Subject: Driverless vehicle for truck bumpers

Hello,

We run parts supply inside truck plants and build the vehicles that we use there. We need a driverless one that follows magnetic floor tape and carries a front bumper to the cab line, where it lifts and turns the bumper for the fitters. We would build 40 a year.

The bumper is 2,060 mm long, 520 high and weighs about 30 kg; please rate the vehicle for 50 kg. It can stand on its inner step, a flat of 600 by 235 mm that starts 10 mm behind the lower front edge. The step has a 13 mm hole and a 13 by 19 mm slot, 505 apart and 113.5 behind that edge. Lowered, the step should be no higher than 900 mm, and it must rise by at least 80. Fitters turn the bumper a quarter turn either way by hand. One may lean on its end with 200 N, and nothing may tip or swing round.

It works indoors, 8 hours on a charge, at 0.7 m/s or more, over 5 mm floor joints and 2% falls. The tape is 30 to 50 mm wide, and our chargers give 24 V and 25 A. The aisles allow 620 mm of width with the bumper aboard. Vehicles travel between plants by van, so keep to 1,800 mm of length without the bumper, and 260 kg empty. People walk in these aisles: ISO 3691-4 applies, and it must stop within 0.5 m of seeing somebody. One person must be able to push a dead vehicle clear with 150 N.

Our own technicians service it on site with hand tools. They must reach the fuses and change the drive tyre with the bumper fixture in place. The fixture should come off as one unit, since we will carry other parts later.

Parts and labour should stay below US$14,000 each.

Regards

# The design

## What the bumper and the aisle ask for

A 2,060 mm bumper in a 620 mm aisle has to travel lengthwise and turn only at the station. At the brief's limits the loaded vehicle weighs 260 + 50 = 310 kg. With 2% assumed for rolling and a 2% fall, it needs 310 × 9.81 × 0.04 = 122 N of traction. The lift raises the payload and about 25 kg of cradle and mast: 75 × 9.81 = 736 N. A fitter on the bumper's end puts 200 N × 1.03 m = 206 N m into whatever carries it.

## Choices that set the layout

| Question | Chosen | Weighed against it |
|---|---|---|
| Drive | One sprung wheel that drives and steers | Two driven wheels: both must be sprung to hold the floor over joints, with two gearboxes, brakes and power drives. Judged dearer, though not costed |
| Lift | Square mast in a column, screw actuator, 736 N of thrust | Scissor table: with its arms at 15° the screw must give 736 / tan 15° = 2,750 N, and the 206 N m passes through its pivots |
| Fixture's seat | Tube frame clamped to the side walls | Bolted to the deck: the deck is 2 mm covers, so it would need beams of its own |
| Energy | Two 12 V, 105 Ah lead-acid blocks, about 55 kg | Four blocks: 210 + 55 = 265 kg, over the limit. Lithium is lighter, but dearer |

Drive unit, batteries and electrics stand in line between two 4 mm side walls, which keeps the body 500 mm wide over its edge strips. Two castors carry the front and two fixed wheels the rear.

## One wheel to drive and steer

The 160 W motor turns 3,000 rpm. An 18:1 gearbox and a 15:25 chain make 30:1, so the 150 mm wheel turns at 100 rpm, or 0.79 m/s. At 88% efficiency, 0.509 × 30 × 0.88 = 13.4 N m, which is 179 N at the floor against 122 N.

Steering the standing tyre takes about 0.6 × 885 N × 50 mm / 4 = 6.6 N m. The gear motor gives 5 N m × 5 × 0.9 = 22.5 N m through an 18-tooth pinion, which walks round a fixed 90-tooth gear. A crossed roller bearing carries the turntable through ±90°.

## Keeping its tyre on the floor

Two springs of 15.5 N/mm, pressed in by 20 mm, give 620 N. With the unit's own 27 kg the tyre carries about 885 N. Travel is ±10 mm.

The traction force acts at the floor, far below the slide. The front post is therefore long and held at both ends, with bushes 154 mm apart that together carry 2.4 times the tyre's force. At the 360 N peak and a friction coefficient of 0.1 that is about 90 N of drag. Bushes 46 mm apart in a short sleeve would carry ten times the force and drag with about 370 N, over half of what the springs give. The rear post only stops rotation, so it stays short.

For pushing, a 330 mm lever turns two cams under hooks on the slide. They lift the tyre by 6 mm and stop 10° past centre, where 5.8 mm remain: just enough for a 5 mm joint. Since this takes the only brake off the floor, an inductive switch in the far wall watches the lever at rest. It loses the lever within 10° of turn; the tyre lifts only after 45°.

## Lifting, turning and holding the bumper

The 100 mm mast slides in four acetal liners, 70 by 110 mm. The leaning fitter presses them with 6 × 206,000 / (70 × 110²) = 1.5 MPa. At full height the mast still fills them. Screws behind a hard strip set each liner, so that ordinary square tube will do. The actuator gives 1,500 N over 100 mm and locks itself.

A second crossed roller bearing, the same as the first, turns the cradle. A 10 mm pin, 110 mm from the axis, holds it at 0° and ±90°. The same 200 N pushing round shears the pin with 206 / 0.11 = 1,870 N, or 24 MPa.

The step lies on four rubber pads. Cone pins enter its hole and slot, toggle clamps hold it down, and two buffers meet the bumper's face.

## How 40 a year are made

Nothing here justifies a mould or a press tool.

| Pieces | Material | Process and what it asks |
|---|---|---|
| Walls, bulkheads, panels, tray, castor bridge | S235, 4 and 6 mm | Laser, bend, weld, powder; open bends |
| Covers, fuse hatches | S235, 2 mm | Laser, bend, weld nuts on for the hatches; edges broken for hands |
| Edge strips | Acetal, 6 mm | Laser; flat, so one piece fits both sides |
| Turntable, cheeks, slide and mounting plates | S235, 8 to 20 mm | Laser; seats and the cheeks' top edges are milled or bored |
| Axle, posts, wheel shaft, gear, pinion | C45 | Turn, grind or hob |
| Column, mast | S235 square tube | Saw, weld |
| Fixture frame, saddles, uprights | Stainless 304 tube | Saw, cope, weld; round members all 28 × 1.5 |
| Clamps, cradle plate | Aluminium 6061-T6 | Mill; laser and ream |
| Cable duct, chain guard, sensor housing | PA12 | Powder printing |
| Pads | NBR | Cut from sheet |

Wheels, castors, motors, actuator, bearings, index pin, toggle clamps, scanner and switchgear are bought.

## Power, people and cables

A scanner looks out under the front cover. It stops travel only. Two emergency stops, a contact edge and the release lever's switch ramp the motor down in 0.6 s through the safety relay, which then drops two contactors. Travel needs the cradle locked in line, the lift down and the charger unplugged.

Six cables leave the turning drive unit through a duct above the tyre and a 33 mm pipe on the steering axis. Above it they lie in loose spirals, which bend with steering and suspension. Power then runs along the far wall and most signals along the near one.

## Building and servicing

The welded chassis gets its wheels, then the drive unit from above and the wheel module from below. Scanner, electrics, batteries, covers and strips follow. The fixture is built separately, lowered on, held by eight bolts and plugged in. Of the covers, the rear one goes on last.

On site, the rear cover slides out under the fixture once five screws, the aerial and the hitch pin are out. With the vehicle raised, wheel, cheeks and motor drop out after four screws and their plugs.

## Check against the brief

- **Payload 50 kg:** met; 736 N against 1,500 N.
- **Step height and rise:** met; 784 mm and 100 mm.
- **Quarter turns by hand:** met, ±90°. Pushed round with 200 N, the cradle holds: the pin's sleeve, 16 mm out of the head, bends with about 1,870 × 21 / 540 = 73 MPa, under mild steel's 235. The vehicle needs a grip of 200 × 1.72 / (0.88 × 885) = 0.44 at the drive tyre, to be tested.
- **200 N on the end:** missed for a level push. With the bumper across, the castors turned inward and the weight taken at the column, a support wheel starts to lift at (2,350 × 0.14 − 885 × 0.12) / 0.89 = 250 N pressing down, but at about 170 N pushing level on the raised end, 1.3 m up. No vehicle may go out without two feet under the front ends of the side walls, down whenever it stands at a station, since a push on the lowered end lifts a wheel too, at about 180 N; with them the raised end takes (2,350 − 885) × 0.22 / 1.3 = 248 N. They must bar travel while down and lift by hand on a dead vehicle, they add cost and some mass, and both pushes are still to be tested. Their drive, a lock that carries the load and their switches have still to be worked out.
- **Speed:** met, 0.79 m/s.
- **8 hours:** to be tested. An estimated average of 110 W uses 880 of 2,520 Wh.
- **Falls:** met; 179 N against 122 N.
- **Joints:** missed for a start against a 5 mm edge; rolling over one is to be tested. ±10 mm of travel keeps the tyre down, but at 310 kg castors or rear wheels carry at least (3,041 − 885) / 2 = 1,078 N, and climbing takes 0.43 of that, about 460 N, against the 360 N peak. Larger wheels or a stronger drive must be worked out.
- **Tape:** to be tested over 30 to 50 mm.
- **Charger:** met; 24 V, with a 30 A socket and fuse. The chargers need its plug, with the two pilot contacts bridged. Whether they suit sealed lead-acid blocks is still to be asked.
- **Width:** met; 554 mm from clamp bolts to release lever, bumper aboard.
- **Length:** met; 1,628 mm from contact edge to hitch.
- **Mass:** 210 kg estimated. Adding up the pieces gives nearer 232 kg. Both pass; to be weighed.
- **Stopping:** to be tested. The ramp takes 0.24 m, plus reaction time, and needs a grip of about 0.4 on the level and 0.46 down a 2% fall.
- **ISO 3691-4:** to be assessed. The bumper reaches 418 mm ahead of the vehicle, and the scanner sees only at about 150 mm height, so its travel fields must be set to reach 418 + 500 = 918 mm ahead of the vehicle, plus the scanner's tolerance. The contact edge is 24 mm deep against a 240 mm ramp, so a creep speed that it can stop from must be found for when the pendant overrides the scanner.
- **Pushing:** to be tested; 122 N up a 2% fall, and about 90 N at the lever. From rest against a 5 mm edge it would take 0.43 × 3,041 / 2, about 650 N, so the vehicle must be rolled back for a run-up, which is to be tested too.
- **Tyre and fuses with the fixture on:** met. The two 50 A fuses on the battery poles lie under the battery cover, which can't come off under the fixture, so it has a screwed hatch over each. The openings are 76 by 44 mm for fuses of 55 by 24 mm, and the nearest tube above, a sloping brace, passes 60 mm over the middle of one hatch and 45 mm over its outer edge.
- **Fixture off as a unit:** met. At about 50 kg it needs a hoist.
- **US$14,000:** not costed; parts and labour, feet included, must be priced before release. One drive wheel, lead-acid blocks, bought units and tool-free processes serve it.

Two more weak spots remain. Batteries and the complete drive unit come out only upward, with the fixture off. That takes a hoist besides hand tools; the buyer must say whether each site has one. The release lever, thrown, takes the only brake off the floor. Its switch then bars travel and lift, and it stands up above the deck where people see it. A plate below it tells whoever pushes to swing it back before letting go, which sets the braked tyre down again; if nobody heeds the plate, the vehicle may roll on a fall. This stays open until a lever that springs back, or a parking brake on the rear wheels, is designed. The model still lacks the two feet.

design.py (build123d, millimetres) builds the pieces and their assembly, and ends with product, the parts list, where each made piece names the folder of its shop programs. Its other words: bodies: what moves as one, the first standing still; joins: how the copies of a body hold; joints: a tree, each at 0 in the pose drawn; stops: copies that meet at the end of a range; couples: gears, screws, belts and cables; rolls: how it runs on the floor; springs: their two ends; cables: drawn only; order: each copy with the way it comes from, and how far; show: about six seconds of the product at work; along: threaded on before the wire is fixed; carries: the load of its use; yearly: how many are made in a year; spec: the ratings, loads, sizes and flows of such a product; drives: what moves each axis; tools: tool points with their payload; unit: two parts of one bought reducer or screw. Part 1 of 5:

FILE: design.py
"""Tape-guided floor vehicle with a lifting, swivelling cradle for one truck bumper. It drives toward -x."""

import functools
import math

from build123d import *


UP, DOWN, REAR, FRONT, FAR, NEAR = (0, 0, 1), (0, 0, -1), (1, 0, 0), (-1, 0, 0), (0, 1, 0), (0, -1, 0)
SIDES = (-1, 1)
ON_FLOOR = (Align.CENTER, Align.CENTER, Align.MIN)
HANGING = (Align.CENTER, Align.CENTER, Align.MAX)
PITCH = {3: 0.5, 4: 0.7, 5: 0.8, 6: 1, 8: 1.25, 10: 1.5, 12: 1, 16: 1.5, 20: 1.5}  # M12, M16 and M20 are fine threads here
CLEAR = {3: 3.4, 4: 4.5, 5: 5.5, 6: 6.6, 8: 9, 10: 11}  # ISO 273, medium
LEAD_IN = 0.5  # chamfer on seats and shaft ends
EDGE_BREAK = 0.3  # milled on the open edges of sheet pieces that are too large to tumble; not drawn
STRETCH = 0.6  # rubber caps and grips are so much under size

# Body
HALF_LENGTH, DECK, SKIRT = 775, 305, 20
NOSE, SLOPE = 54, 60  # run and angle of the sloping ends
SHOULDER = DECK - NOSE * math.tan(math.radians(SLOPE))
WALL_Y, WALL_T, WALL_R = 240, 4, 5  # inner face, thickness, and bend radius of 4 mm sheet
SKIN_Y = WALL_Y + WALL_T
HEAVY_T, HEAVY_R = 6, 8  # heavy sheet and its bend radius
COVER_T, COVER_R, COVER_GAP = 2, 3, 1
COVER_HALF = SKIN_Y - COVER_GAP / 2
UNDER_DECK, END_X = DECK - COVER_T, HALF_LENGTH - COVER_T
SCAN_LOW, SCAN_HIGH, SCAN_NOTCH_X = 136, 174, -742  # the scanner looks out through this slot
SLIT_X, SLIT_Z, SLIT_W = -698, 147, 12
REAR_SEAM, REAR_LAP, EAR_TOP = 133, 5, 160
STRIP_T, STRIP_W, STRIP_PROUD, FRONT_STRIP_END = 6, 38, 5, -185
STRIP_TOP = DECK + STRIP_PROUD
STRIP_ROW, STRIP_COLUMN = STRIP_TOP - STRIP_W / 2, 757
REAR_STRIP_SCREWS = [(540, STRIP_ROW), (690, STRIP_ROW), (STRIP_COLUMN, 190), (STRIP_COLUMN, 50)]
FRONT_STRIP_SCREWS = [(-210, STRIP_ROW), (-510, STRIP_ROW), (-650, STRIP_ROW), (-STRIP_COLUMN, 194)]
CORNER_STRIP_SCREWS = [(-STRIP_COLUMN, 42), (-STRIP_COLUMN, 114)]
STRIP_SCREWS = REAR_STRIP_SCREWS + FRONT_STRIP_SCREWS + CORNER_STRIP_SCREWS
STRIP_SLEEVE = (8.4, 16, STRIP_T)  # steel spacers carry the clamps' bolts through the strips
WELD_NUT_HOLE = 10.5  # DIN 929 M8: takes the collar that centres the nut
LAMP_XS, LAMP_Z = (-102, 276), 257
TYPE_PLATE, TYPE_PLATE_AT, RELEASE_PLATE_AT = (135, 48, 1), (-550, 232), (-230, 165)

# Bought swivel castor
CASTOR_D = 125  # wheel diameter
CASTOR_W = 37  # tread width
CASTOR_H = 155  # total height, floor to plate top
CASTOR_PL = 100  # plate length
CASTOR_PW = 85  # plate width
CASTOR_PT = 3  # plate thickness
CASTOR_HX = 80  # bolt holes apart, along the plate's length
CASTOR_HY = 60  # bolt holes apart, along its width
CASTOR_HOLE = 9  # bolt hole
CASTOR_OFF = 38  # axle behind the swivel axis
CASTOR_HUB = 44  # hub length, between the fork's legs
CASTOR_AXLE = 10  # axle bolt
CASTOR_T = 3  # fork sheet thickness
CASTOR_RACE = 64  # diameter of the swivel bearing
CASTOR_RH = 11  # height of the swivel bearing

# Bought rear wheel
REAR_D = 125  # diameter over the tread
REAR_W = 50  # tread width
REAR_HUB = 60  # hub length over the bearings' inner rings, between the axle's spacers
REAR_BORE = 20  # bearings' bore, for the axle
REAR_SEAT = 47  # bearings' outside diameter
REAR_WIDE = 14  # width of one bearing
REAR_BOSS = 57  # hub diameter
REAR_RIM = 105  # diameter under the tread
REAR_WALL = 5.6  # thickness of web, ribs and rim
REAR_RIBS = 6  # ribs a side

# Chassis inside
BULKHEAD_XS, BULKHEAD_LOW, FLANGE_W = (-140, 340), 24, 48
FLANGE_ROWS = (16, 38)  # cover screws, from the bulkhead's web
SEAM_XS = (BULKHEAD_XS[0] + sum(FLANGE_ROWS) / 2, BULKHEAD_XS[1] - sum(FLANGE_ROWS) / 2)
COVER_SCREW_YS, EAR_SCREW_Y, EAR_SCREW_Z = (-200, 0, 200), 215, 147
DECK_BAR, DECK_BAR_X = (30, 6), -690
GROMMET_Y, GROMMET_Z, GROMMET_HOLE, GROMMET_BORE = 195, 240, 40, 32
LEAD_HOLE, LEAD_BORE = 10, 6  # grommets for single leads
BATTERY, BATTERY_X, BATTERY_POLE = (330, 172, 215), sum(BULKHEAD_XS) / 2, (140, 45, 10)  # 12 V 105 Ah block
TRAY_LOW, TRAY_TOP, TRAY_W, TIE_ROD_X, TIE_ROD_L = 30, 80, 358, 181, 250
BATTERY_Z = TRAY_LOW + WALL_T
BATTERY_TOP = BATTERY_Z + BATTERY[2]
BATTERY_BAR, BATTERY_STOP_L, BATTERY_PLAY, POLE_CAP_H = (380, 40, 6), 330, 4, 6
POLE_FUSE = (32, 22, 14)  # its stud from the pole, width, height
HATCH, HATCH_HOLE, HATCH_SCREW_X, HATCH_NUT = (110, 60), (76, 44), 46, (9, 3.5, 6)  # the nut is DIN 929 M4: across flats, height, hole for its collar
HATCHES = [(BATTERY_X + s * (BATTERY_POLE[0] - POLE_FUSE[0] / 2), s * (BATTERY[1] / 2 + BATTERY_POLE[1])) for s in SIDES]  # over the pole fuses, between the fixture's tubes
HATCH_SCREWS = [(x + s * HATCH_SCREW_X, y) for x, y in HATCHES for s in SIDES]
VENT, VENT_PITCH, VENT_COUNT, VENT_Z = (50, 8), 62, 6, 291  # 23 cm2 in the far wall let the charging gas out
CASTOR_X, CASTOR_Y = -665, 135
BRIDGE_XS, BRIDGE_TOP = (-720, -590), CASTOR_H + HEAVY_T
SCANNER, SCANNER_X, SCANNER_Z, SCANNER_HEAD = (80, 80, 50), -726, 163, (60, 24)
SCANNER_BACK = SCANNER_X + SCANNER[0] / 2
SCANNER_SCREW_Y, SCANNER_SCREW_Z, SCANNER_FOOT, SCANNER_FOOT_SCREW = 25, 197, 45, 32
EDGE, EDGE_Z, EDGE_SCREW_Y, EDGE_BOSS = (24, 360, 36), 60, 50, 8  # contact edge on the front panel
AXLE_X, AXLE_PLAY, AXLE_CAP = 500, 0.04, (44, 6)
AXLE_RING, SPACER_TUBE, AXLE_END_PLAY = 8, (25, 2), 1
REAR_WHEEL_Y = WALL_Y - AXLE_RING - REAR_HUB / 2
TAG_READER, TAG_Z, TAG_SCREW_Y = (30, 90, 44), 52, 34
ISOLATOR_AT, CHARGE_AT = (560, 225), (640, 225)  # in the far wall
FRONT_STOP_Y, FRONT_STOP_S = 110, 62  # second emergency stop, across and down the front slope

# Rear face
HITCH_W, HITCH_ZS, HITCH_JAWS, HITCH_PIN_X, HITCH_BOLT_Y = 100, (32, 112), (58, 50), 31, 30
HITCH_ROD, LOOP_HALF, LOOP_RISE, LOOP_RS, HITCH_PIN_LOW = 8, 40, 16, (12, 24), 22
AERIAL_AT, AERIAL_OUT, AERIAL_L, AERIAL_LEAN = (170, 102), 36, 235, 25
EARTH_AT, SOCKET_Z, SOCKET_HOLE = (-222, 106), 158, 20.3
PANEL_WINDOW, PANEL_PLATE, PANEL_S = (370, 76), (404, 94, 3), 55  # PANEL_S: their middle, down the slope
PANEL_SCREWS = [(s * 193, t * 28) for s in SIDES for t in SIDES]
CONTROL_HOLE, CONTROL_DROP = 22.3, 4  # IEC 60947-5-1 mounting hole
KEY_Y, READY_Y, MODE_Y, BUTTON_YS, STOP_HEAD_D, STOP_TRAVEL = -162, -128, -94, (-60, 88, 124), 56, 5

# Electrics plate
SHELF_XS, SHELF_W, SHELF_T, SHELF_Z, SHELF_BAR_XS = (345, 765), 460, 3, 137, (355, 754)
LEDGE = (20, 4)  # with the bars, two ledges carry the plate all round and close the wheel well
TAG_LEAD_AT, AERIAL_LEAD_AT = (385, -190), (722, AERIAL_AT[0])  # grommets in the plate
SHELF_TOP = SHELF_Z + SHELF_T
DIN_X, DIN_L, DIN_SCREW_Y, DIN_W, DIN_H = 440, 400, 175, 35, 7.5  # EN 60715 rail
FUSE_Y, CONTACTOR_YS, TERMINAL_Y, RELAY_Y, CUTOFF_Y, RADIO_Y = 166, (112, 64), 14, -48, -105, -145
FUSE, CONTACTOR, TERMINALS = (82, 54, 65, 3), (80, 45, 85, 4), (60, 48, 45, 4)  # with terminals a side
RELAY, CUTOFF, RADIO = (100, 68, 110, 7), (90, 36, 60, 3), (90, 30, 80, 2)
DRIVE, DRIVE_AT, DRIVE_SCREWS = (130, 90, 38), (590, 125), (118, 70)
HORN_AT, HORN_SCREW_X = (600, 30), 30
BOARD, BOARD_AT, BOARD_SCREWS, BOARD_LIFT = (150, 110, 1.6), (580, -95), (140, 100), 10
PLUG_PITCH, PLUG_ROW, PLUG_H = 16, 46, 8  # the board's upright plugs
NEAR_PLUGS = ("radio", "tag reader", "near lamps", "lift switch", "limit switches", "guide sensor", "steering encoder", "traction encoder")
FAR_PLUGS = ("supply", "steering motor", "brake", "lift motor", "far lamps", "horn", "traction drive", "pendant")
PLUGS = {name: ((k - 3.5) * PLUG_PITCH, s * PLUG_ROW) for s, row in zip(SIDES, (NEAR_PLUGS, FAR_PLUGS)) for k, name in enumerate(row)} | {"safety relay": (66, 22), "panel": (66, -12)}

# Drive unit, about the steering axis
STEER_X, STEER_RANGE = -380, 90
WHEEL_D, WHEEL_W, WHEEL_RIM, WHEEL_SEAT = 150, 50, 126, 25
AXLE_Z = WHEEL_D / 2
BEARING, BEARING_SEAT, JOURNAL, BEARING_FLOAT = (20, 47, 14), 47.01, 20.01, 0.2  # 6204-2RS on a k5 journal; its outer ring slides in an H7 seat
CHEEK_Y, CHEEK_T, CHEEK_HALF, CHEEK_NOSE, CHEEK_LIP_D = 30, 20, 72, 42, 41
CHEEK_WAIST, CHEEK_EAR, CHEEK_DOWEL, CHEEK_DOWEL_X = 48, 20, (6, 16), 38
CHEEK_SLOT, CHEEK_DOWEL_DEPTH = (8, 6.02), 10  # one dowel places a cheek; the other, in this slot, only keeps it from turning
CHEEK_SCREW_X, CHEEK_TAPS = 60, [(s * 35, z) for s in SIDES for z in (132, 152)]
COLLAR_D, SHAFT_ENDS, JOURNAL_END, HUB_NIP, END_WASHER = 28, (-96, 43.5), -46, 0.5, (9, 28, 3)  # the end screw clamps hub, spacer and inner ring to the collar
WHEEL_KEY, SPROCKET_KEY, SPROCKET_KEY_Y = (8, 7, 40, 4), (6, 6, 20, 3.5), -82  # DIN 6885: width, height, length, depth in the shaft
TABLE_Z, TABLE_T, TABLE_XS, TABLE_HALF, TABLE_BOSS = 173, 12, (-90, 80), 66, 34
TABLE_TOP = TABLE_Z + TABLE_T
RING_BORE, RING_OD, RING_H, RING_PITCH, RING_PCI, RING_PCO, RING_SINK = 55, 120, 15, 85, 65, 105, 5.4  # crossed roller bearing
RING_RECESS, RING_PLAY, RING_RELIEF_D = 2, 0.03, 92
KING_D, KING_T, KING_PILOT, KING_SPIGOT, KING_BORE = 78, 4, 6, (50, 12), 40
STEER_RING_Z = TABLE_TOP - RING_RECESS
MODULE, GEAR_TEETH, PINION_TEETH, BACKLASH = 2, 90, 18, 0.15
STEER_CENTRES = MODULE * (GEAR_TEETH + PINION_TEETH) / 2
GEAR_Z, GEAR_FACE, GEAR_H, GEAR_HUB_D, GEAR_POCKET = 187, 14, 25, 150, (124, 15)
PINION_Z, PINION_FACE, PINION_H, PINION_HUB_D, PINION_CORNER, PINION_BORE, PINION_KEY = 186, 16, 24, 28, 1, 12, (4, 7.8)
STOP_R, STOP_GROOVE, STOP_OVERRUN, DOWEL_D = 75, (9, 7), 3, 8
STEER_MOTOR_D, STEER_MOTOR_LS, STEER_BOSS, STEER_PCD = 52, (53, 70, 14), (32, 4), 44  # gearbox, motor, encoder
CHAIN_PITCH, CHAIN_ROLLER, CHAIN_LINKS, SPROCKET_TEETH, SPROCKET_T, CHAIN_Y = 9.525, 6.35, 46, (25, 15), 5.3, -70  # ISO 606 06B-1
CHAIN_CENTRES, CHAIN_RISE, GEARBOX_RATIO = 122.9, 5, 18
MOTOR_X = CHAIN_CENTRES * math.cos(math.radians(CHAIN_RISE))
MOTOR_Z = AXLE_Z + CHAIN_CENTRES * math.sin(math.radians(CHAIN_RISE))
MOTOR_Y = -CHEEK_Y - CHEEK_T
GUARD_RS, GUARD_H, GUARD_WALL, GUARD_SCREWS = (51, 34), 45, 2, [(70, 131), (154, 54)]
GEARBOX, MOTOR, BRAKE, ENCODER = (62, 55), (80, 95), (87, 36), (46, 16)  # diameter and length
GEARBOX_BOSS, GEARBOX_PCD, OUTPUT_D, OUTPUT_L, TENSION_SLOT = (40, 3), 52, 15, 42, 6
SLIDE_Z, SLIDE_T, SLIDE_XS, SLIDE_HALF, SLIDE_EYE = GEAR_Z + GEAR_H, 10, (-75, 95), 74, 30
SLIDE_TOP = SLIDE_Z + SLIDE_T
SLIDE_NOSE = (192, 60)  # reach and half width of the plate round the long sleeve
TRAVEL, POST_X, POST_D, POST_PLAY, POST_COLLAR, POST_RECESS = 10, 165, 20, 0.05, (36, 6), 3
POST_FOOT, POST_FOOT_R, POST_FOOT_TOE, POST_FOOT_TOP = (80, 8), 10, 18, 235  # width and thickness, bend radius, reach past the post
POST_FOOT_BOLTS, FLOAT_HOLE, WIDE_WASHER = [(s * 22, z) for s in SIDES for z in (192, 220)], 11, (8.4, 24, 2)  # the foot finds its place at the post before these are tightened
MOUNT_Z, MOUNT, MOUNT_WINDOW = 284, (470, 236, 8), (250, 144)
BEARER, BEARER_X, MOUNT_BOLT_YS = (40, 12), 220, (-75, 0, 75)
SLEEVE_D, SLEEVE_WALL, BUSH = 36, 7, (20, 23, 20)
LONG_SLEEVE_ZS = (100, MOUNT_Z - TRAVEL)  # its bushes, 154 apart, carry 2.4 times the tyre's force
SLEEVE_ZS = (202, MOUNT_Z - POST_COLLAR[1] - TRAVEL)  # the rear sleeve only keeps the slide from turning
LONG_POST_LOW, POST_LOW = LONG_SLEEVE_ZS[0] - TRAVEL, SLEEVE_ZS[0] - TRAVEL
SPRING_OD, SPRING_WIRE, SPRING_COILS, SPRING_FREE = 50, 5, 4.5, 82  # 15.5 N/mm, 310 N as fitted
SPRING_Z = SLIDE_TOP
CAM_X, CAM_Z, CAM_SHAFT_D, CAM_HUB, CAM_TIP, CAM_REACH, CAM_T = 50, 241, 16, 13.5, 16, 14, 8
RELEASE_ANGLE, CAM_LEAD, RELEASE_LIFT = 110, -10, 6  # cams and lever start 10 degrees down and stop 10 past centre
HOOK_T, HOOK_BAR, HOOK_XS = 10, 8, (-66, -38, -20, 22)
HOOK_Z = CAM_Z + CAM_REACH + CAM_TIP - RELEASE_LIFT
CAM_BLOCK, CAM_BLOCK_Y, CAM_BLOCK_SCREW = (44, 20, 60), 97, 14
FRICTION_WASHER, DISC_SPRING, DISC_FITTED = (16.3, 27, 2), (16.3, 31.5, 1.25), 1.5  # 1860 N give 9 N m of drag; the springs drive the cams back with 7
CAM_Y = CAM_BLOCK_Y - CAM_BLOCK[1] / 2 - FRICTION_WASHER[2] - CAM_T
LEVER_Y, LEVER_L, LEVER_W, LEVER_T, LEVER_HUB, LEVER_FLATS = 272, 330, 20, 8, 15, 12  # 28 clear of the wall; 27 N m with the drag, 90 N at the grip
GRIP_L, GRIP_WALL, ARM_W, ARM_NIP, LEVER_WASHER = 60, 2, 18, 0.5, (6.4, 18, 1.6)
LEVER_FACE, ARM_Y = LEVER_Y + LEVER_T, CAM_BLOCK_Y + CAM_BLOCK[1] / 2 + DISC_FITTED
ARM_REACH = (MOUNT_Z - CAM_Z - ARM_W / 2) / math.sin(math.radians(RELEASE_ANGLE / 2))  # the stop arm's ends meet the mounting plate in turn
LEVER_SWITCH_R = 90  # from the camshaft; it loses the lever within 10 degrees, and the tyre lifts only after 45
LEVER_SWITCH_AT = (STEER_X + CAM_X + LEVER_SWITCH_R * math.cos(math.radians(CAM_LEAD)), CAM_Z + LEVER_SWITCH_R * math.sin(math.radians(CAM_LEAD)))
STRAP_AT, STRAP_W, STRAP_INSIDE, STRAP_WALL, STRAP_FOOT, STRAP_SCREW_Y = (-66, 97), 12, (34, 21.5), 3, (58, 4), 24.5  # the cables' fixed ends are tied here
DUCT, DUCT_WALL, DUCT_FLANGE, DUCT_SCREW_X = (146, 38, 16), 2, (58, 3), 66  # keeps the cables off the tyre
DUCT_BORE, DUCT_MOUTH, DUCT_TOP, COIL_RS = 33, (48, 15), 238, (50, 62)  # its pipe lines the king ring; above it the cables lie in spirals
GUIDE_X, GUIDE_Z, GUIDE_BOX, GUIDE_WALL, GUIDE_SCREW_Y = -120, 24, (36, 176, 22), 2.5, 81
GUIDE_BOARD, GUIDE_BOARD_Z, GUIDE_BOARD_SCREW_Y = (144, 28, 1.6), 9, 67
GUIDE_BRACKET_T, GUIDE_BRACKET_R, GUIDE_BRACKET_Y, TUNNEL_Z = 3, 4, 25, 165
GUIDE_PLUG_X, GUIDE_LAMP_Y = -6, -22
GUIDE_TOP = GUIDE_Z + GUIDE_BOX[2]

# Fixture
TUBE_D, TUBE_WALL, COPE_SETBACK = 28, 1.5, 7  # a coped end stops this far short of the other tube's axis
TUBE_R = TUBE_D / 2
RUNG_VENT, RUNG_VENT_X = 5, 24  # lets the air out as the tube is welded shut
FIXTURE_X, RAIL_Y, RAIL_Z, SILL_Y, PEDESTAL_RISE = -185, 235, 328, 85, 80
CLAMP_XS, CLAMP_L, CLAMP_YS, CLAMP_TOP, CLAMP_LEG_L, CLAMP_LOW = (-395, 430), 110, (-42, 30), 20, 80, 240
CLAMP_SLIT, CLAMP_PINCH, CLAMP_BOLT, CLAMP_CHAMFER, CLAMP_NOTCH_R = 3, (30, -29), (22, 256), 8, 7
CLAMP_BORE = TUBE_D + 0.2
BOLT_SLEEVE, BOLT_SLEEVE_HOLE = (10, 1.5), 10.2  # welded through a tube, so that its bolt clamps solid metal
RAIL_XS = (CLAMP_XS[0] - CLAMP_L / 2, CLAMP_XS[1] + CLAMP_L / 2)
FRAME_L, FRAME_BOLT_X, RUNG_X, REAR_CROSS_X = 550, 110, 251, 358
POST_XS, BRACE_X, TIE_X = (-222, -170, 170, 222), 135, -100
PEDESTAL_Z = RAIL_Z + PEDESTAL_RISE
BRACE_ANGLE = math.degrees(math.atan2(PEDESTAL_RISE, RAIL_Y - SILL_Y))  # a brace is as long as a rung
PEDESTAL_PLATE, PEDESTAL_PLATE_Z, PEDESTAL_CABLE = (490, 200, 10), PEDESTAL_Z + TUBE_R, (-156, 0)
FLANGE, FLANGE_Z, FLANGE_BOLTS = (280, 196, 10), PEDESTAL_PLATE_Z + PEDESTAL_PLATE[2], (170, 136)
FLANGE_PLAY, FLANGE_CORNER = 1, 6  # the flange slides over any EN 10219 tube of the column's size, and the weld fills the gap
GUSSET, GUSSET_Y = (55, 85, 18), 42  # foot, height, top
COLUMN, COLUMN_ZS, FOOT_T = (120, 4, 8), (350, 569), 8  # side, wall, corner radius; the lowered head stays 26 above it, clear of a finger
MAST, MAST_LOW, LIFT_STROKE = (100, 3, 6), 356, 100
LINER, LINER_Z, LINER_PLAY, LINER_LEAD, GIB_T = (70, 110, 3), 458, 0.05, 1.5, 1.5  # set by screws, liner and gib suit any gap from 4.6 to 7.5
GIB_SCREWS, GIB_SCREW_L, DOG = [(s * 22, LINER[1] / 2 + t * 40) for s in SIDES for t in SIDES], 16, (4, 3)  # ISO 4028; the dog points locate gib and liner
GIB_BACK = MAST[0] / 2 + LINER_PLAY + LINER[2] + GIB_T
ACTUATOR_X, ACTUATOR_PINS, ACTUATOR_LEAD_X, CLEVIS_RISE = 19, 205, -34, 20
CLEVIS, CLEVIS_GAP, CLEVIS_EARS, CLEVIS_SCREW_Y, CLEVIS_PIN = (20, 64, 8), 20.4, 34, 25, 6
PILOT, PILOT_SHANK, PILOT_TIP, PILOT_PRESS = (10, 12), (6, 7), (3, 6), 0.02  # a cone on each clevis finds its hole in foot or head
HEAD_Z, HEAD = COLUMN_ZS[0] + ACTUATOR_PINS + 2 * CLEVIS_RISE, (260, 145, 15)
HEAD_TOP, HEAD_RELIEF, HEAD_THREAD = HEAD_Z + HEAD[2], 7, 8  # the bearing's threads are blind, and end above the mast
MAST_CABLE = (-6, HEAD_Z - 12)  # the lift switch's cable comes down through the head at this x, and leaves the mast at this z
SWIVEL_RING_Z = HEAD_TOP - RING_RECESS
CRADLE_PLATE, CRADLE_PLATE_Z = (500, 458, 8), SWIVEL_RING_Z + RING_H + KING_T
SWIVEL_STEP, SWIVEL_RANGE, SWIVEL_STOP_R = 90, 92, 77  # the stop lies beyond the outer index holes
STOP_BLOCK, STOP_BLOCK_SCREW, STOP_PAD = (28, 16, 14), 7, (26, 12, 8)
INDEX_R, INDEX_PIN, INDEX_TRAVEL, INDEX_THREAD, INDEX_SHIM, INDEX_BUSH = 110, 10, 10, (20, 33), (20.2, 28, 2), (10.2, 18, 8)
INDEX_PRESS = 0.03  # the bushes are s6, in H7 seats in the aluminium plate
SENSOR, SENSOR_GAP, SENSOR_NUT = (8, 40), 1.5, (13, 4)  # sees the index pin's tip, in the middle bush only
SENSOR_BRACKET, SENSOR_BRACKET_XS, SENSOR_SCREW = (30, 20, 2), (-14, 20, 44), (35, 8)  # width, height, thickness; tip, web and heel, from the sensor
TIER_Y, LOWER_Z, UPPER_Z = 215, CRADLE_PLATE_Z - TUBE_R, 700
CRADLE_TOP = CRADLE_PLATE_Z + CRADLE_PLATE[2]
LUG_X, LUG_WS, LUG_FOOT, LUG_HOLE = 137, (46, 30), 40, (8, 22)  # the hole's size and height
CLIP_X, CLIP = 45, (30, 3, 24)  # length, wall, mouth
APRON, APRON_LOW, APRON_HOLE = (160, 68, 2), 588, 5
SWITCH_BOX, SWITCH_X, SWITCH_SCREW_X, SWITCH_SCREW_Y = (62, 25, 45), -180, 20, -212
END_PLATE_X, END_PLATE_YS, END_PLATE_ZS = RUNG_X + TUBE_R, (-238, -112, -45), (678, 757, 790)
END_PLATE_SCREWS = [(-156, 733), (-86, 733)]
FASCIA_LOW, FASCIA_RETURN, FRONT_PAD, FRONT_PAD_Z = 716, 34, (450, 54, 10), 749
SQUARE, UPRIGHT_Y, UPRIGHT_TOP, TIE_BAR_Z = (25, 2, 3), -130, 980, 782  # side, wall, corner radius
UPRIGHT_X, SADDLE_Z = END_PLATE_X - SQUARE[0] / 2, UPPER_Z + TUBE_R
SADDLE_H, SADDLE_YS, SADDLE_PAD = 50, (UPRIGHT_Y + SQUARE[0] / 2, 240), (25, 125, 20)
SADDLE_TOP = SADDLE_Z + SADDLE_H
BUFFER, BUFFER_ZS, BUFFER_ACCESS = (25, 40), (865, 905, 945), 12  # the buffers stand in the top holes
LOAD_Y, LOAD_Z = SADDLE_YS[0] + BUFFER[1], SADDLE_TOP + SADDLE_PAD[2]
LOAD_PIN, LOAD_PIN_TIP, LOAD_PIN_Y, PAD_SPREAD = (12, 48), (4, 16), 36, 78  # a cone between each saddle's pads enters the bumper's step
TOGGLE_Y, TOGGLE_SEAT, TOGGLE_SCREWS = 208, (60, 56, 6), (40, 24)  # a toggle clamp on each saddle holds the step down
TOGGLE_FOOT, TOGGLE_PIVOT, TOGGLE_BAR, TOGGLE_REACH, TOGGLE_HIGH = (52, 40, 3), 38, (6, 14), 100, 140

# The bumper, from the middle of its lower front edge
BUMPER_PLAN, BUMPER_FLAT, BUMPER_SKIN = [(600, 40), (830, 125), (975, 215), (1025, 315)], 300, 26
BUMPER_FACE = [(1025, 0), (1025, 440), (1000, 520), (732, 520), (705, 474), (605, 447), (500, 245), (448, 174), (330, 174)]
BUMPER_BEAM = [(605, 447), (500, 245), (448, 174), (330, 174), (330, 278)]
BUMPER_LAMP = [(657, 385), (957, 385), (954, 300), (922, 235), (776, 201), (724, 229), (588, 229), (594, 278)]
BUMPER_SLOT, BUMPER_LIP = [(250, 96), (290, 54)], (130, 10)
BUMPER_LENSES = [(691, 308, 48), (824, 302, 58), (921, 344, 22), (855, 80, 40)]  # across, up, radius
BUMPER_DISH, BUMPER_CREASE, BUMPER_HOLE = (66, 8), (455, 4), (1005, 205, 12)  # round the fog lamps; along the wings; near each end
BUMPER_STEP, BUMPER_STEP_Y, STEP_HOLE, STEP_SLOT = (235, 6), 10, 13, 6  # with a hole and a slot for the cradle's pins


def at(point, z=UP, x=None):
    """A place whose own z points the given way."""
    return Location(Plane(point, x_dir=x or (REAR if abs(z[0]) < 0.5 else FAR), z_dir=z))


def back(way):
    return tuple(-v for v in way)


def ring_of(d, count=8, start=22.5):
    return [(d / 2 * math.cos(a), d / 2 * math.sin(a)) for a in (math.radians(start + 360 * k / count) for k in range(count))]


def corners(across, along, middle=(0, 0)):
    return [(middle[0] + s * across / 2, middle[1] + t * along / 2) for s in SIDES for t in SIDES]


def both_halves(points):
    return points + [(-x, z) for x, z in points[::-1]]


def level(points, z):
    return [(x, y, z) for x, y in points]


def holes(d, points, depth, way=DOWN):
    """Holes that start at the points and run the given way."""
    with Locations(*[at(p, way) for p in points]):
        Cylinder(d / 2, depth, align=ON_FLOOR, mode=Mode.SUBTRACT)


def tapped(d, points, depth, way=DOWN):
    """Blind threads, drilled three pitches deeper."""
    holes(d, points, depth, way)
    holes(round(d - PITCH[d], 1), points, depth + 3 * PITCH[d], way)


def countersunk(d, points, depth, way=DOWN):
    """Seats for ISO 10642 heads."""
    holes(CLEAR[d], points, depth, way)
    with Locations(*[at(p, way) for p in points]):
        Cone(1.12 * d, CLEAR[d] / 2, 1.12 * d - CLEAR[d] / 2, align=ON_FLOOR, mode=Mode.SUBTRACT)


def lead_in(d, points, way=DOWN):
    with Locations(*[at(p, way) for p in points]):
        Cone(d / 2 + LEAD_IN, d / 2, LEAD_IN, align=ON_FLOOR, mode=Mode.SUBTRACT)


def round_holes(d, points):
    with Locations(*points):
        Circle(d / 2, mode=Mode.SUBTRACT)


def outline(points, radius=0):
    """A polygon, its corners rounded."""
    with BuildSketch() as sketch:
        Polygon(*(points if sum(a[0] * b[1] - a[1] * b[0] for a, b in zip(points, points[1:] + points[:1])) > 0 else points[::-1]), align=None)
        if radius:
            fillet(sketch.vertices(), radius)
    return sketch.sketch


def folded(points, t, r):
    """The section of a bent sheet: the points run along one face, and the metal lies to their right."""
    line = [Vector(*p) for p in points]
    ways = [(b - a).normalized() for a, b in zip(line, line[1:])]
    rights = [Vector(w.Y, -w.X) for w in ways]
    mitres = [rights[0], *((a + b) / (1 + a.dot(b)) for a, b in zip(rights, rights[1:])), rights[-1]]
    other = [p + m * t for p, m in zip(line, mitres)]
    with BuildSketch() as section:
        add(outline([(p.X, p.Y) for p in line + other[::-1]]))
        for k in range(1, len(line) - 1):
            outer, inner = (line[k], other[k]) if ways[k - 1].cross(ways[k]).Z < 0 else (other[k], line[k])
            fillet(section.vertices().sort_by_distance(outer)[0], r + t)
            fillet(section.vertices().sort_by_distance(inner)[0], r)
    return section.sketch


def turned(profile):
    """A piece revolved about z from (radius, z) points."""
    with BuildPart() as piece:
        revolve(Plane.XZ * outline(profile), axis=Axis.Z)
    return piece.part


def end_line(offset, side=1):
    """Knee and shoulder of a sloping end, offset outward from the covers."""
    return [(side * (HALF_LENGTH - NOSE + offset * math.tan(math.radians(SLOPE / 2))), DECK + offset),
            (side * (HALF_LENGTH + offset), SHOULDER + offset * math.tan(math.radians(45 - SLOPE / 2)))]


def turned_by(angle, x, y):
    point = Vector(x, y).rotate(Axis.Z, angle)
    return point.X, point.Y


SLOPE_OUT = (math.sin(math.radians(SLOPE)), 0, math.cos(math.radians(SLOPE)))
PANEL = at((HALF_LENGTH - NOSE + PANEL_S * SLOPE_OUT[2], 0, DECK - PANEL_S * SLOPE_OUT[0]), SLOPE_OUT, FAR)
FRONT_STOP = at((NOSE - HALF_LENGTH - FRONT_STOP_S * SLOPE_OUT[2], FRONT_STOP_Y, DECK - FRONT_STOP_S * SLOPE_OUT[0]), (-SLOPE_OUT[0], 0, SLOPE_OUT[2]), NEAR)
CLAMP_BOLTS = [(x + s * CLAMP_BOLT[0], CLAMP_BOLT[1]) for x in CLAMP_XS for s in SIDES]
FRONT_COVER_SCREWS = [(x, y) for x in (DECK_BAR_X, BULKHEAD_XS[0] + FLANGE_ROWS[0]) for y in COVER_SCREW_YS]
BATTERY_COVER_SCREWS = [(x, y) for x in (BULKHEAD_XS[0] + FLANGE_ROWS[1], BULKHEAD_XS[1] - FLANGE_ROWS[1]) for y in COVER_SCREW_YS]
REAR_COVER_SCREWS = [(BULKHEAD_XS[1] - FLANGE_ROWS[0], y) for y in COVER_SCREW_YS]
DECK_SOCKET, DECK_PLUG_H = (-45, -35), 38  # the fixture plugs in here
CASTOR_HOLES = [p for s in SIDES for p in corners(CASTOR_HX, CASTOR_HY, (CASTOR_X, s * CASTOR_Y))]
SHELF_SCREWS = [(x, y) for x in SHELF_BAR_XS for y in COVER_SCREW_YS]
SHELF_M4 = corners(*DRIVE_SCREWS, DRIVE_AT) + [(HORN_AT[0] + s * HORN_SCREW_X, HORN_AT[1]) for s in SIDES] + [(DIN_X, s * DIN_SCREW_Y) for s in SIDES]
MOUNT_BOLTS = [(s * BEARER_X, y) for s in SIDES for y in MOUNT_BOLT_YS]
CAM_BLOCK_SCREWS = corners(2 * CAM_BLOCK_SCREW, 2 * CAM_BLOCK_Y, (CAM_X, 0))
CHEEK_SCREWS, CHEEK_DOWELS = (corners(2 * x, 2 * CHEEK_Y + CHEEK_T) for x in (CHEEK_SCREW_X, CHEEK_DOWEL_X))
STEER_MOTOR_SCREWS = [(x, y + STEER_CENTRES) for x, y in ring_of(STEER_PCD, 4, 45)]
GEARBOX_SCREWS = [(x + MOTOR_X, z + MOTOR_Z) for x, z in ring_of(GEARBOX_PCD, 4, 45)]
STRAP_SCREWS, DUCT_SCREWS = corners(2 * STRAP_SCREW_Y, 2 * STRAP_AT[1], (STRAP_AT[0], 0)), corners(2 * DUCT_SCREW_X, 2 * STRAP_SCREW_Y)
CLEVIS_SCREWS = [(ACTUATOR_X, s * CLEVIS_SCREW_Y) for s in SIDES]
SWITCH_SCREWS = [(SWITCH_X + s * SWITCH_SCREW_X, SWITCH_SCREW_Y) for s in SIDES]
HITCH_BOLTS = [(s * HITCH_BOLT_Y, sum(HITCH_ZS) / 2) for s in SIDES]
INDEX_HOLES = [turned_by(k * SWIVEL_STEP, INDEX_R, 0) for k in (-1, 0, 1)]
HEAD_STOP_SCREWS = [(s * STOP_BLOCK_SCREW - SWIVEL_STOP_R, 0) for s in SIDES]
STOP_REACH = STOP_BLOCK[1] + STOP_PAD[2]  # from the head's block to one of the cradle's, as they meet
CRADLE_STOP_SCREWS = [turned_by(-s * SWIVEL_RANGE, x, s * STOP_REACH) for s in SIDES for x, _ in HEAD_STOP_SCREWS]
SENSOR_SCREWS = [(INDEX_R + SENSOR_SCREW[0], s * SENSOR_SCREW[1]) for s in SIDES]
FACES = (REAR, FAR, FRONT, NEAR)


# ---------------------------------------------------------------- chassis and covers

def side_wall(far):
    front, rear = end_line(-COVER_T, -1), end_line(-COVER_T)
    with BuildPart() as wall:
        with BuildSketch() as plate:
            add(outline([(-END_X, SKIRT), (END_X, SKIRT), *rear[::-1], *front]))
            fillet(plate.vertices().filter_by_position(Axis.Y, SHOULDER - 5, DECK), COVER_R + 1)
            with Locations((SCAN_NOTCH_X - 25, (SCAN_LOW + SCAN_HIGH) / 2)):
                RectangleRounded(50, SCAN_HIGH - SCAN_LOW, 3, mode=Mode.SUBTRACT)
            SlotCenterPoint((SCAN_NOTCH_X, SLIT_Z), (SLIT_X, SLIT_Z), SLIT_W, mode=Mode.SUBTRACT)
            round_holes(4, STRIP_SCREWS)
            round_holes(WELD_NUT_HOLE, CLAMP_BOLTS)
            round_holes(SOCKET_HOLE, [(x, LAMP_Z) for x in LAMP_XS])
            round_holes(REAR_BORE + 0.3, [(AXLE_X, REAR_D / 2)])
            if far:  # release lever, isolator, charging socket and vents
                round_holes(CAM_SHAFT_D + 4, [(STEER_X + CAM_X, CAM_Z)])
                round_holes(SENSOR[0], [LEVER_SWITCH_AT])  # M8 x 1 for the lever switch
                round_holes(CONTROL_HOLE, [ISOLATOR_AT])
                round_holes(SOCKET_HOLE, [CHARGE_AT])
                with Locations((BATTERY_X, VENT_Z)):
                    with GridLocations(VENT_PITCH, 0, VENT_COUNT, 1):
                        SlotOverall(*VENT, mode=Mode.SUBTRACT)
        extrude(amount=WALL_T)
    return wall.part


def make_near_wall():
    return side_wall(False)


def make_far_wall():
    return side_wall(True)


def make_bulkhead():
    with BuildPart() as bulkhead:
        extrude(Plane.XZ * folded([(0, BULKHEAD_LOW), (0, UNDER_DECK), (FLANGE_W, UNDER_DECK)], WALL_T, WALL_R), WALL_Y, both=True)
        holes(GROMMET_HOLE, [(0, s * GROMMET_Y, GROMMET_Z) for s in SIDES], WALL_T, REAR)
        holes(4, [(0, s * TAG_SCREW_Y, TAG_Z) for s in SIDES], WALL_T, REAR)
        holes(4, [(x, y, UNDER_DECK) for x in FLANGE_ROWS for y in COVER_SCREW_YS], WALL_T)
    return bulkhead.part


def make_battery_tray():
    half = TRAY_W / 2
    with BuildPart() as tray:
        extrude(Plane.YZ * folded([(half, TRAY_TOP), (half, TRAY_LOW), (-half, TRAY_LOW), (-half, TRAY_TOP)], WALL_T, WALL_R), (BULKHEAD_XS[1] - BULKHEAD_XS[0]) / 2 - WALL_T, both=True)
        holes(CLEAR[8], [(s * TIE_ROD_X, 0, BATTERY_Z) for s in SIDES], WALL_T)
    return tray.part


def make_battery_stop():
    with BuildPart() as stop:
        Box(DECK_BAR[1], BATTERY_STOP_L, DECK_BAR[0], align=ON_FLOOR)
    return stop.part


def make_castor_bridge():
    with BuildPart() as bridge:
        extrude(Plane.XZ * folded([(BRIDGE_XS[1], MOUNT_Z - BEARER[1]), (BRIDGE_XS[1], CASTOR_H), (BRIDGE_XS[0], CASTOR_H)], HEAVY_T, HEAVY_R), WALL_Y, both=True)
        holes(CLEAR[8], level(CASTOR_HOLES, BRIDGE_TOP), HEAVY_T)
        holes(SCANNER_HEAD[0] + 8, [(SCANNER_X, 0, BRIDGE_TOP)], HEAVY_T)  # room for the scanner's head
        holes(5, [(SCANNER_BACK + SCANNER_FOOT_SCREW, s * SCANNER_SCREW_Y, BRIDGE_TOP) for s in SIDES], HEAVY_T)
        holes(GROMMET_HOLE, [(BRIDGE_XS[1], s * GROMMET_Y, GROMMET_Z) for s in SIDES], HEAVY_T, FRONT)
        holes(FLOAT_HOLE, [(BRIDGE_XS[1], y, z) for y, z in POST_FOOT_BOLTS], HEAVY_T, FRONT)
    return bridge.part


def make_front_panel():
    with BuildPart() as panel:
        with BuildSketch():
            add(outline([(-WALL_Y, SKIRT), (WALL_Y, SKIRT), (WALL_Y, SCAN_LOW), (-WALL_Y, SCAN_LOW)]))
            round_holes(CLEAR[5], [(s * EDGE_SCREW_Y, EDGE_Z) for s in SIDES])
            round_holes(LEAD_HOLE, [(0, EDGE_Z)])  # the contact edge's lead
        extrude(amount=WALL_T)
    return panel.part


def make_rear_panel():
    top, ear = REAR_SEAM + REAR_LAP, 2 * EAR_SCREW_Y - WALL_Y
    half = [(WALL_Y, SKIRT), (WALL_Y, EAR_TOP), (ear, EAR_TOP), (ear - 20, top)]
    with BuildPart() as panel:
        with BuildSketch():
            add(outline(half + [(-y, z) for y, z in half[::-1]]))
            round_holes(4, [(s * EAR_SCREW_Y, EAR_SCREW_Z) for s in SIDES])
            round_holes(CLEAR[8], HITCH_BOLTS + [EARTH_AT])
            round_holes(10.3, [AERIAL_AT])
        extrude(amount=WALL_T)
    return panel.part


def cross_bar(section, d, ys):
    with BuildPart() as bar:
        Box(section[0], 2 * WALL_Y, section[1], align=HANGING)
        holes(d, [(0, y, 0) for y in ys], section[1])
    return bar.part


def make_bearer():
    return cross_bar(BEARER, 10, MOUNT_BOLT_YS)


def make_deck_bar():
    return cross_bar(DECK_BAR, 4, COVER_SCREW_YS)


def make_ledge():
    with BuildPart() as ledge:
        Box(SHELF_BAR_XS[1] - SHELF_BAR_XS[0] - DECK_BAR[0], *LEDGE, align=HANGING)
    return ledge.part


def make_front_cover():
    with BuildPart() as cover:
        extrude(Plane.XZ * folded([(-HALF_LENGTH, SCAN_HIGH), *end_line(0, -1)[::-1], (SEAM_XS[0] - COVER_GAP / 2, DECK)], COVER_T, COVER_R), COVER_HALF, both=True)
        holes(CLEAR[5], level(FRONT_COVER_SCREWS, DECK), COVER_T)
        with Locations(FRONT_STOP):
            Cylinder(CONTROL_HOLE / 2, COVER_T, align=HANGING, mode=Mode.SUBTRACT)
    return cover.part


def make_battery_cover():
    with BuildPart() as cover:
        with BuildSketch():
            with Locations((sum(SEAM_XS) / 2, 0)):
                Rectangle(SEAM_XS[1] - SEAM_XS[0] - COVER_GAP, 2 * COVER_HALF)
            round_holes(CLEAR[5], BATTERY_COVER_SCREWS)
            round_holes(SOCKET_HOLE, [DECK_SOCKET])
            round_holes(HATCH_NUT[2], HATCH_SCREWS)
            with Locations(*HATCHES):
                RectangleRounded(*HATCH_HOLE, 5, mode=Mode.SUBTRACT)
        extrude(amount=COVER_T)
    return cover.part


def make_rear_cover():
    with BuildPart() as cover:
        extrude(Plane.XZ * folded([(SEAM_XS[1] + COVER_GAP / 2, DECK), *end_line(0), (HALF_LENGTH, REAR_SEAM)], COVER_T, COVER_R), COVER_HALF, both=True)
        with BuildSketch(Plane(PANEL)):
            RectangleRounded(*PANEL_WINDOW, 3)
            with Locations(*PANEL_SCREWS):
                Circle(CLEAR[4] / 2)
        extrude(amount=-COVER_T, mode=Mode.SUBTRACT)
        holes(CLEAR[5], level(REAR_COVER_SCREWS, DECK), COVER_T)
        holes(CLEAR[5], [(HALF_LENGTH, s * EAR_SCREW_Y, EAR_SCREW_Z) for s in SIDES], COVER_T, FRONT)
        holes(SOCKET_HOLE, [(HALF_LENGTH, 0, SOCKET_Z)], COVER_T, FRONT)
    return cover.part


def make_control_plate():
    with BuildPart() as plate:
        with BuildSketch():
            RectangleRounded(*PANEL_PLATE[:2], 4)
            round_holes(CLEAR[4], PANEL_SCREWS)
            round_holes(CONTROL_HOLE, [(y, -CONTROL_DROP) for y in (KEY_Y, READY_Y, MODE_Y, 0, *BUTTON_YS)])
        extrude(amount=-PANEL_PLATE[2])
    return plate.part


def edge_strip(side, start, low, clamp_x, screws):
    """A strip along the top edge and down one end, with a tongue that lies under the clamp's leg."""
    outer, inner = end_line(STRIP_PROUD, side), end_line(STRIP_PROUD - STRIP_W, side)
    with BuildPart() as strip:
        with BuildSketch() as shape:
            add(outline([(start, STRIP_TOP), *outer, (outer[1][0], low), (inner[1][0], low), *inner[::-1], (start, STRIP_TOP - STRIP_W)]))
            with Locations((clamp_x, CLAMP_LOW)):
                Rectangle(CLAMP_LEG_L, STRIP_TOP - CLAMP_LOW, align=(Align.CENTER, Align.MIN))
            fillet(shape.vertices(), 4)
            round_holes(CLEAR[5], screws)
            round_holes(STRIP_SLEEVE[1] + 0.3, [(clamp_x + s * CLAMP_BOLT[0], CLAMP_BOLT[1]) for s in SIDES])
        extrude(amount=STRIP_T)
    return strip.part


def make_rear_strip():
    return edge_strip(1, CLAMP_XS[1] - CLAMP_L / 2, SKIRT, CLAMP_XS[1], REAR_STRIP_SCREWS)


def make_front_strip():
    return edge_strip(-1, FRONT_STRIP_END, SCAN_HIGH, CLAMP_XS[0], FRONT_STRIP_SCREWS)


def make_corner_strip():
    with BuildPart() as strip:
        with BuildSketch():
            with Locations((STRIP_W / 2 - HALF_LENGTH - STRIP_PROUD, (SKIRT + SCAN_LOW) / 2)):
                RectangleRounded(STRIP_W, SCAN_LOW - SKIRT, 4)
            round_holes(CLEAR[5], CORNER_STRIP_SCREWS)
        extrude(amount=STRIP_T)
    return strip.part


def flat(size, radius):
    with BuildPart() as plate:
        with BuildSketch():
            RectangleRounded(*size[:2], radius)
        extrude(amount=size[2])
    return plate.part


def make_type_plate():
    return flat(TYPE_PLATE, 3)


def make_release_plate():
    """Tells whoever pushes to swing the lever back before letting go."""
    return flat(TYPE_PLATE, 3)


def make_fuse_hatch():
    with BuildPart() as hatch:
        add(flat((*HATCH, COVER_T), 4))
        holes(CLEAR[4], [(s * HATCH_SCREW_X, 0, 0) for s in SIDES], COVER_T, UP)
    return hatch.part


def make_hitch():
    low, top = HITCH_ZS
    with BuildPart() as hitch:
        extrude(Plane.XZ * folded([(HITCH_JAWS[0], low), (0, low), (0, top), (HITCH_JAWS[1], top)], HEAVY_T, HEAVY_R), HITCH_W / 2, both=True)
        fillet(hitch.edges().filter_by(Axis.Z).filter_by_position(Axis.X, HITCH_JAWS[1] - 1, HITCH_JAWS[0] + 1), 8)
        holes(CLEAR[8], [(0, y, z) for y, z in HITCH_BOLTS], HEAVY_T, REAR)
        holes(CLEAR[8], [(HITCH_PIN_X, 0, top)], top - low)
    return hitch.part


def make_hitch_pin():
    """A drop pin bent into a loop handle; the loop's free end stands on the upper jaw, at z = 0."""
    tight, wide = LOOP_RS
    spring = 2 * tight + LOOP_RISE
    with BuildPart() as pin:
        with BuildLine(Plane.YZ) as path:
            Line((0, HITCH_PIN_LOW - HITCH_ZS[1]), (0, 0))
            RadiusArc((0, 0), (tight, tight), tight)
            Line((tight, tight), (LOOP_HALF - tight, tight))
            RadiusArc((LOOP_HALF - tight, tight), (LOOP_HALF, 2 * tight), -tight)
            Line((LOOP_HALF, 2 * tight), (LOOP_HALF, spring))
            RadiusArc((LOOP_HALF, spring), (LOOP_HALF - wide, spring + wide), -wide)
            Line((LOOP_HALF - wide, spring + wide), (wide - LOOP_HALF, spring + wide))
            RadiusArc((wide - LOOP_HALF, spring + wide), (-LOOP_HALF, spring), -wide)
            Line((-LOOP_HALF, spring), (-LOOP_HALF, 0))
        with BuildSketch(Plane.XY.offset(HITCH_PIN_LOW - HITCH_ZS[1])):
            Circle(HITCH_ROD / 2)
        sweep(path=path.line)
        chamfer(pin.edges().filter_by(GeomType.CIRCLE).group_by(Axis.Z)[0], LEAD_IN)
    return pin.part


def make_rear_axle():
    with BuildPart() as axle:
        Cylinder((REAR_BORE - AXLE_PLAY) / 2, 2 * SKIN_Y)
        chamfer(axle.edges().filter_by(GeomType.CIRCLE), LEAD_IN)
        tapped(8, [(0, 0, SKIN_Y)], 18)
        tapped(8, [(0, 0, -SKIN_Y)], 18, UP)
    return axle.part


def spacer(length):
    with BuildPart() as tube:
        Cylinder(SPACER_TUBE[0] / 2, length)
        Hole(SPACER_TUBE[0] / 2 - SPACER_TUBE[1])
    return tube.part


def make_axle_tube():
    return spacer(2 * REAR_WHEEL_Y - REAR_HUB - AXLE_END_PLAY)


def make_axle_ring():
    return spacer(AXLE_RING)


def make_axle_cap():
    with BuildPart() as cap:
        Cylinder(AXLE_CAP[0] / 2, AXLE_CAP[1], align=ON_FLOOR)
        chamfer(cap.edges().group_by(Axis.Z)[-1], 1.5)
        countersunk(8, [(0, 0, AXLE_CAP[1])], AXLE_CAP[1])
    return cap.part


def make_battery_bar():
    with BuildPart() as bar:
        add(flat(BATTERY_BAR, 6))
        holes(CLEAR[8], [(s * TIE_ROD_X, 0, 0) for s in SIDES], BATTERY_BAR[2], UP)
    return bar.part


def make_scanner_bracket():
    with BuildPart() as bracket:
        extrude(Plane.XZ * folded([(SCANNER_FOOT, 0), (0, 0), (0, SCANNER_Z + SCANNER[2] - BRIDGE_TOP)], WALL_T, WALL_R), SCANNER[1] / 2, both=True)
        holes(CLEAR[5], [(SCANNER_FOOT_SCREW, s * SCANNER_SCREW_Y, WALL_T) for s in SIDES], WALL_T)
        holes(CLEAR[5], [(0, s * SCANNER_SCREW_Y, SCANNER_SCREW_Z - BRIDGE_TOP) for s in SIDES], WALL_T, REAR)
    return bracket.part

def make_electrics_plate():
    with BuildPart() as plate:
        with BuildSketch():
            with Locations((sum(SHELF_XS) / 2, 0)):
                RectangleRounded(SHELF_XS[1] - SHELF_XS[0], SHELF_W, 6)
            round_holes(CLEAR[5], SHELF_SCREWS)
            round_holes(4, SHELF_M4)
            round_holes(LEAD_HOLE, [TAG_LEAD_AT, AERIAL_LEAD_AT])
            round_holes(3, corners(*BOARD_SCREWS, BOARD_AT))
        extrude(amount=SHELF_T)
    return plate.part


def make_controller_board():
    with BuildPart() as board:
        add(flat(BOARD, 3))
        holes(3.2, level(corners(*BOARD_SCREWS), 0), BOARD[2], UP)
    return board.part


# ---------------------------------------------------------------- drive unit

def keyseat(key, d, z):
    """A closed DIN 6885 keyseat on the +x side of a shaft along z."""
    with BuildPart() as seat:
        with BuildSketch(Plane((d / 2 - key[3], 0, z), UP, REAR)):
            SlotOverall(key[2], key[0])
        extrude(amount=key[1])
    return seat.part


def make_wheel_shaft():
    r, c, half = JOURNAL / 2, LEAD_IN, WHEEL_W / 2
    seat, stub, step = WHEEL_SEAT / 2 - 0.01, BEARING[0] / 2 - 0.01, half - HUB_NIP
    with BuildPart() as shaft:
        add(turned([(0, SHAFT_ENDS[0]), (stub - c, SHAFT_ENDS[0]), (stub, SHAFT_ENDS[0] + c), (stub, JOURNAL_END - 1), (r, JOURNAL_END), (r, -CHEEK_Y), (COLLAR_D / 2, -CHEEK_Y), (COLLAR_D / 2, -half),
                    (seat, -half), (seat, step - c), (seat - c, step), (r, step), (r, SHAFT_ENDS[1] - c), (r - c, SHAFT_ENDS[1]), (0, SHAFT_ENDS[1])]))
        add(keyseat(WHEEL_KEY, WHEEL_SEAT, 0), mode=Mode.SUBTRACT)
        add(keyseat(SPROCKET_KEY, BEARING[0], SPROCKET_KEY_Y), mode=Mode.SUBTRACT)
        tapped(8, [(0, 0, SHAFT_ENDS[1])], 20)
    return shaft.part


def make_wheel_spacer():
    """Drawing the hub off pushes this ring, and with it the far bearing, off the shaft."""
    with BuildPart() as ring:
        Cylinder(COLLAR_D / 2, CHEEK_Y - WHEEL_W / 2, align=ON_FLOOR)
        Hole(BEARING[0] / 2 + 0.25)
    return ring.part


def make_cheek():
    """About the axle; the bearing goes in from z = 0, the side toward the wheel. Its ears are screwed on from below."""
    top = TABLE_Z - AXLE_Z
    with BuildPart() as cheek:
        with BuildSketch() as shape:
            Circle(CHEEK_NOSE)
            add(outline(both_halves([(CHEEK_NOSE, 0), (CHEEK_WAIST, CHEEK_NOSE), (CHEEK_WAIST, top - CHEEK_EAR), (CHEEK_HALF, top - CHEEK_EAR), (CHEEK_HALF, top)])))
            fillet([shape.vertices().sort_by_distance((s * CHEEK_WAIST, top - CHEEK_EAR, 0))[0] for s in SIDES], 4)
        extrude(amount=CHEEK_T)
        holes(CHEEK_LIP_D, [(0, 0, 0)], CHEEK_T, UP)
        holes(BEARING_SEAT, [(0, 0, 0)], BEARING[2] + BEARING_FLOAT, UP)
        lead_in(BEARING_SEAT, [(0, 0, 0)], UP)
        holes(8, [(x, z - AXLE_Z, 0) for x, z in CHEEK_TAPS], CHEEK_T, UP)
        holes(CLEAR[8], [(s * CHEEK_SCREW_X, top, CHEEK_T / 2) for s in SIDES], CHEEK_EAR, NEAR)
        holes(CHEEK_DOWEL[0], [(CHEEK_DOWEL_X, top, CHEEK_T / 2)], CHEEK_DOWEL_DEPTH, NEAR)
        with BuildSketch(Plane(at((-CHEEK_DOWEL_X, top, CHEEK_T / 2), NEAR))):
            SlotOverall(*CHEEK_SLOT)
        extrude(amount=CHEEK_DOWEL_DEPTH, mode=Mode.SUBTRACT)
    return cheek.part


def ring_seat(top, relief):
    """Recess for a crossed roller bearing's outer ring; the inner ring runs clear."""
    holes(RING_OD + RING_PLAY, [(0, 0, top)], RING_RECESS)
    lead_in(RING_OD + RING_PLAY, [(0, 0, top)])
    holes(RING_RELIEF_D, [(0, 0, top)], relief)


def make_turntable():
    with BuildPart() as table:
        with BuildSketch():
            add(outline([(TABLE_XS[0], -TABLE_HALF), (TABLE_XS[1], -TABLE_HALF), (TABLE_XS[1], TABLE_HALF), (TABLE_BOSS, STEER_CENTRES), (-TABLE_BOSS, STEER_CENTRES), (TABLE_XS[0], TABLE_HALF)]))
            with Locations((0, STEER_CENTRES)):
                Circle(TABLE_BOSS)
        extrude(amount=TABLE_T)
        ring_seat(TABLE_T, TABLE_T)
        holes(5, level(ring_of(RING_PCO), TABLE_T), TABLE_T)
        holes(STEER_BOSS[0] + 0.1, [(0, STEER_CENTRES, TABLE_T)], TABLE_T)
        countersunk(5, level(STEER_MOTOR_SCREWS, TABLE_T), TABLE_T)
        holes(8, level(CHEEK_SCREWS, TABLE_T), TABLE_T)
        holes(CHEEK_DOWEL[0], level(CHEEK_DOWELS, TABLE_T), TABLE_T)
        holes(DOWEL_D, [(-STOP_R, 0, TABLE_T)], TABLE_T)
        holes(4, level(DUCT_SCREWS, TABLE_T), TABLE_T)
        tapped(5, [(TABLE_XS[0], s * GUIDE_BRACKET_Y, TABLE_T / 2) for s in SIDES], 10, REAR)
    return table.part


def make_cable_strap():
    """Hangs under the mounting plate, from z = 0; the cables lie in it and are tied to it."""
    inside, deep, foot, foot_t = STRAP_INSIDE[0] / 2, STRAP_INSIDE[1], STRAP_FOOT[0] / 2, STRAP_FOOT[1]
    half = [(inside, -deep), (inside, 0), (foot, 0), (foot, -foot_t), (inside + STRAP_WALL, -foot_t), (inside + STRAP_WALL, -deep - STRAP_WALL)]
    with BuildPart() as strap:
        extrude(Plane.YZ * outline(both_halves(half), 1), STRAP_W / 2, both=True)
        holes(CLEAR[4], [(0, s * STRAP_SCREW_Y, 0) for s in SIDES], foot_t)
    return strap.part


def make_cable_duct():
    """Hangs under the turntable, from z = 0: a tunnel over the tyre, and a pipe up through the king ring."""
    (long, wide, deep), wall, top = DUCT, DUCT_WALL, DUCT_TOP - TABLE_Z
    bore, mouth, flare = DUCT_BORE / 2, DUCT_MOUTH[0] / 2, DUCT_MOUTH[1]
    with BuildPart() as duct:
        Box(long, *DUCT_FLANGE, align=HANGING)
        Box(*DUCT, align=HANGING)
        with Locations((0, 0, -DUCT_FLANGE[1])):
            Box(long, wide - 2 * wall, deep - wall - DUCT_FLANGE[1], align=HANGING, mode=Mode.SUBTRACT)
        with BuildSketch():
            Circle(mouth)
            Rectangle(long, wide - 2 * wall, mode=Mode.INTERSECT)
        extrude(amount=-DUCT_FLANGE[1], mode=Mode.SUBTRACT)
        add(turned([(mouth, 0), (mouth + wall, 0), (bore + wall, flare), (bore + wall, top), (bore + 1, top), (bore, top - 2), (bore, flare)]))
        holes(CLEAR[4], level(DUCT_SCREWS, 0), DUCT_FLANGE[1])
    return duct.part


def make_motor_plate():
    top, low, side = TABLE_Z - 3, 116, 42
    with BuildPart() as plate:
        with BuildSketch():
            add(outline([(-54, low), (60, low), (MOTOR_X - side, MOTOR_Z - side), (MOTOR_X + side, MOTOR_Z - side), (MOTOR_X + side, MOTOR_Z + 30), (90, top), (-54, top)], 8))
            with Locations(*CHEEK_TAPS):
                SlotCenterToCenter(TENSION_SLOT, CLEAR[8], mode=Mode.SUBTRACT)
            round_holes(GEARBOX_BOSS[0] + 0.3, [(MOTOR_X, MOTOR_Z)])
            round_holes(CLEAR[5], GEARBOX_SCREWS)
            round_holes(4, GUARD_SCREWS)
        extrude(amount=HEAVY_T)
    return plate.part


def two_circles(first, second, radii):
    """Two circles and the straights that touch them both."""
    a, b = Vector(*first), Vector(*second)
    lean = math.degrees(math.acos((radii[0] - radii[1]) / (b - a).length))
    left, right = ((b - a).normalized().rotate(Axis.Z, s * lean) for s in SIDES)
    with BuildSketch() as shape:
        add(outline([(p.X, p.Y) for p in (a + left * radii[0], b + left * radii[1], b + right * radii[1], a + right * radii[0])]))
        for centre, r in zip((a, b), radii):
            with Locations(centre):
                Circle(r)
    return shape.sketch
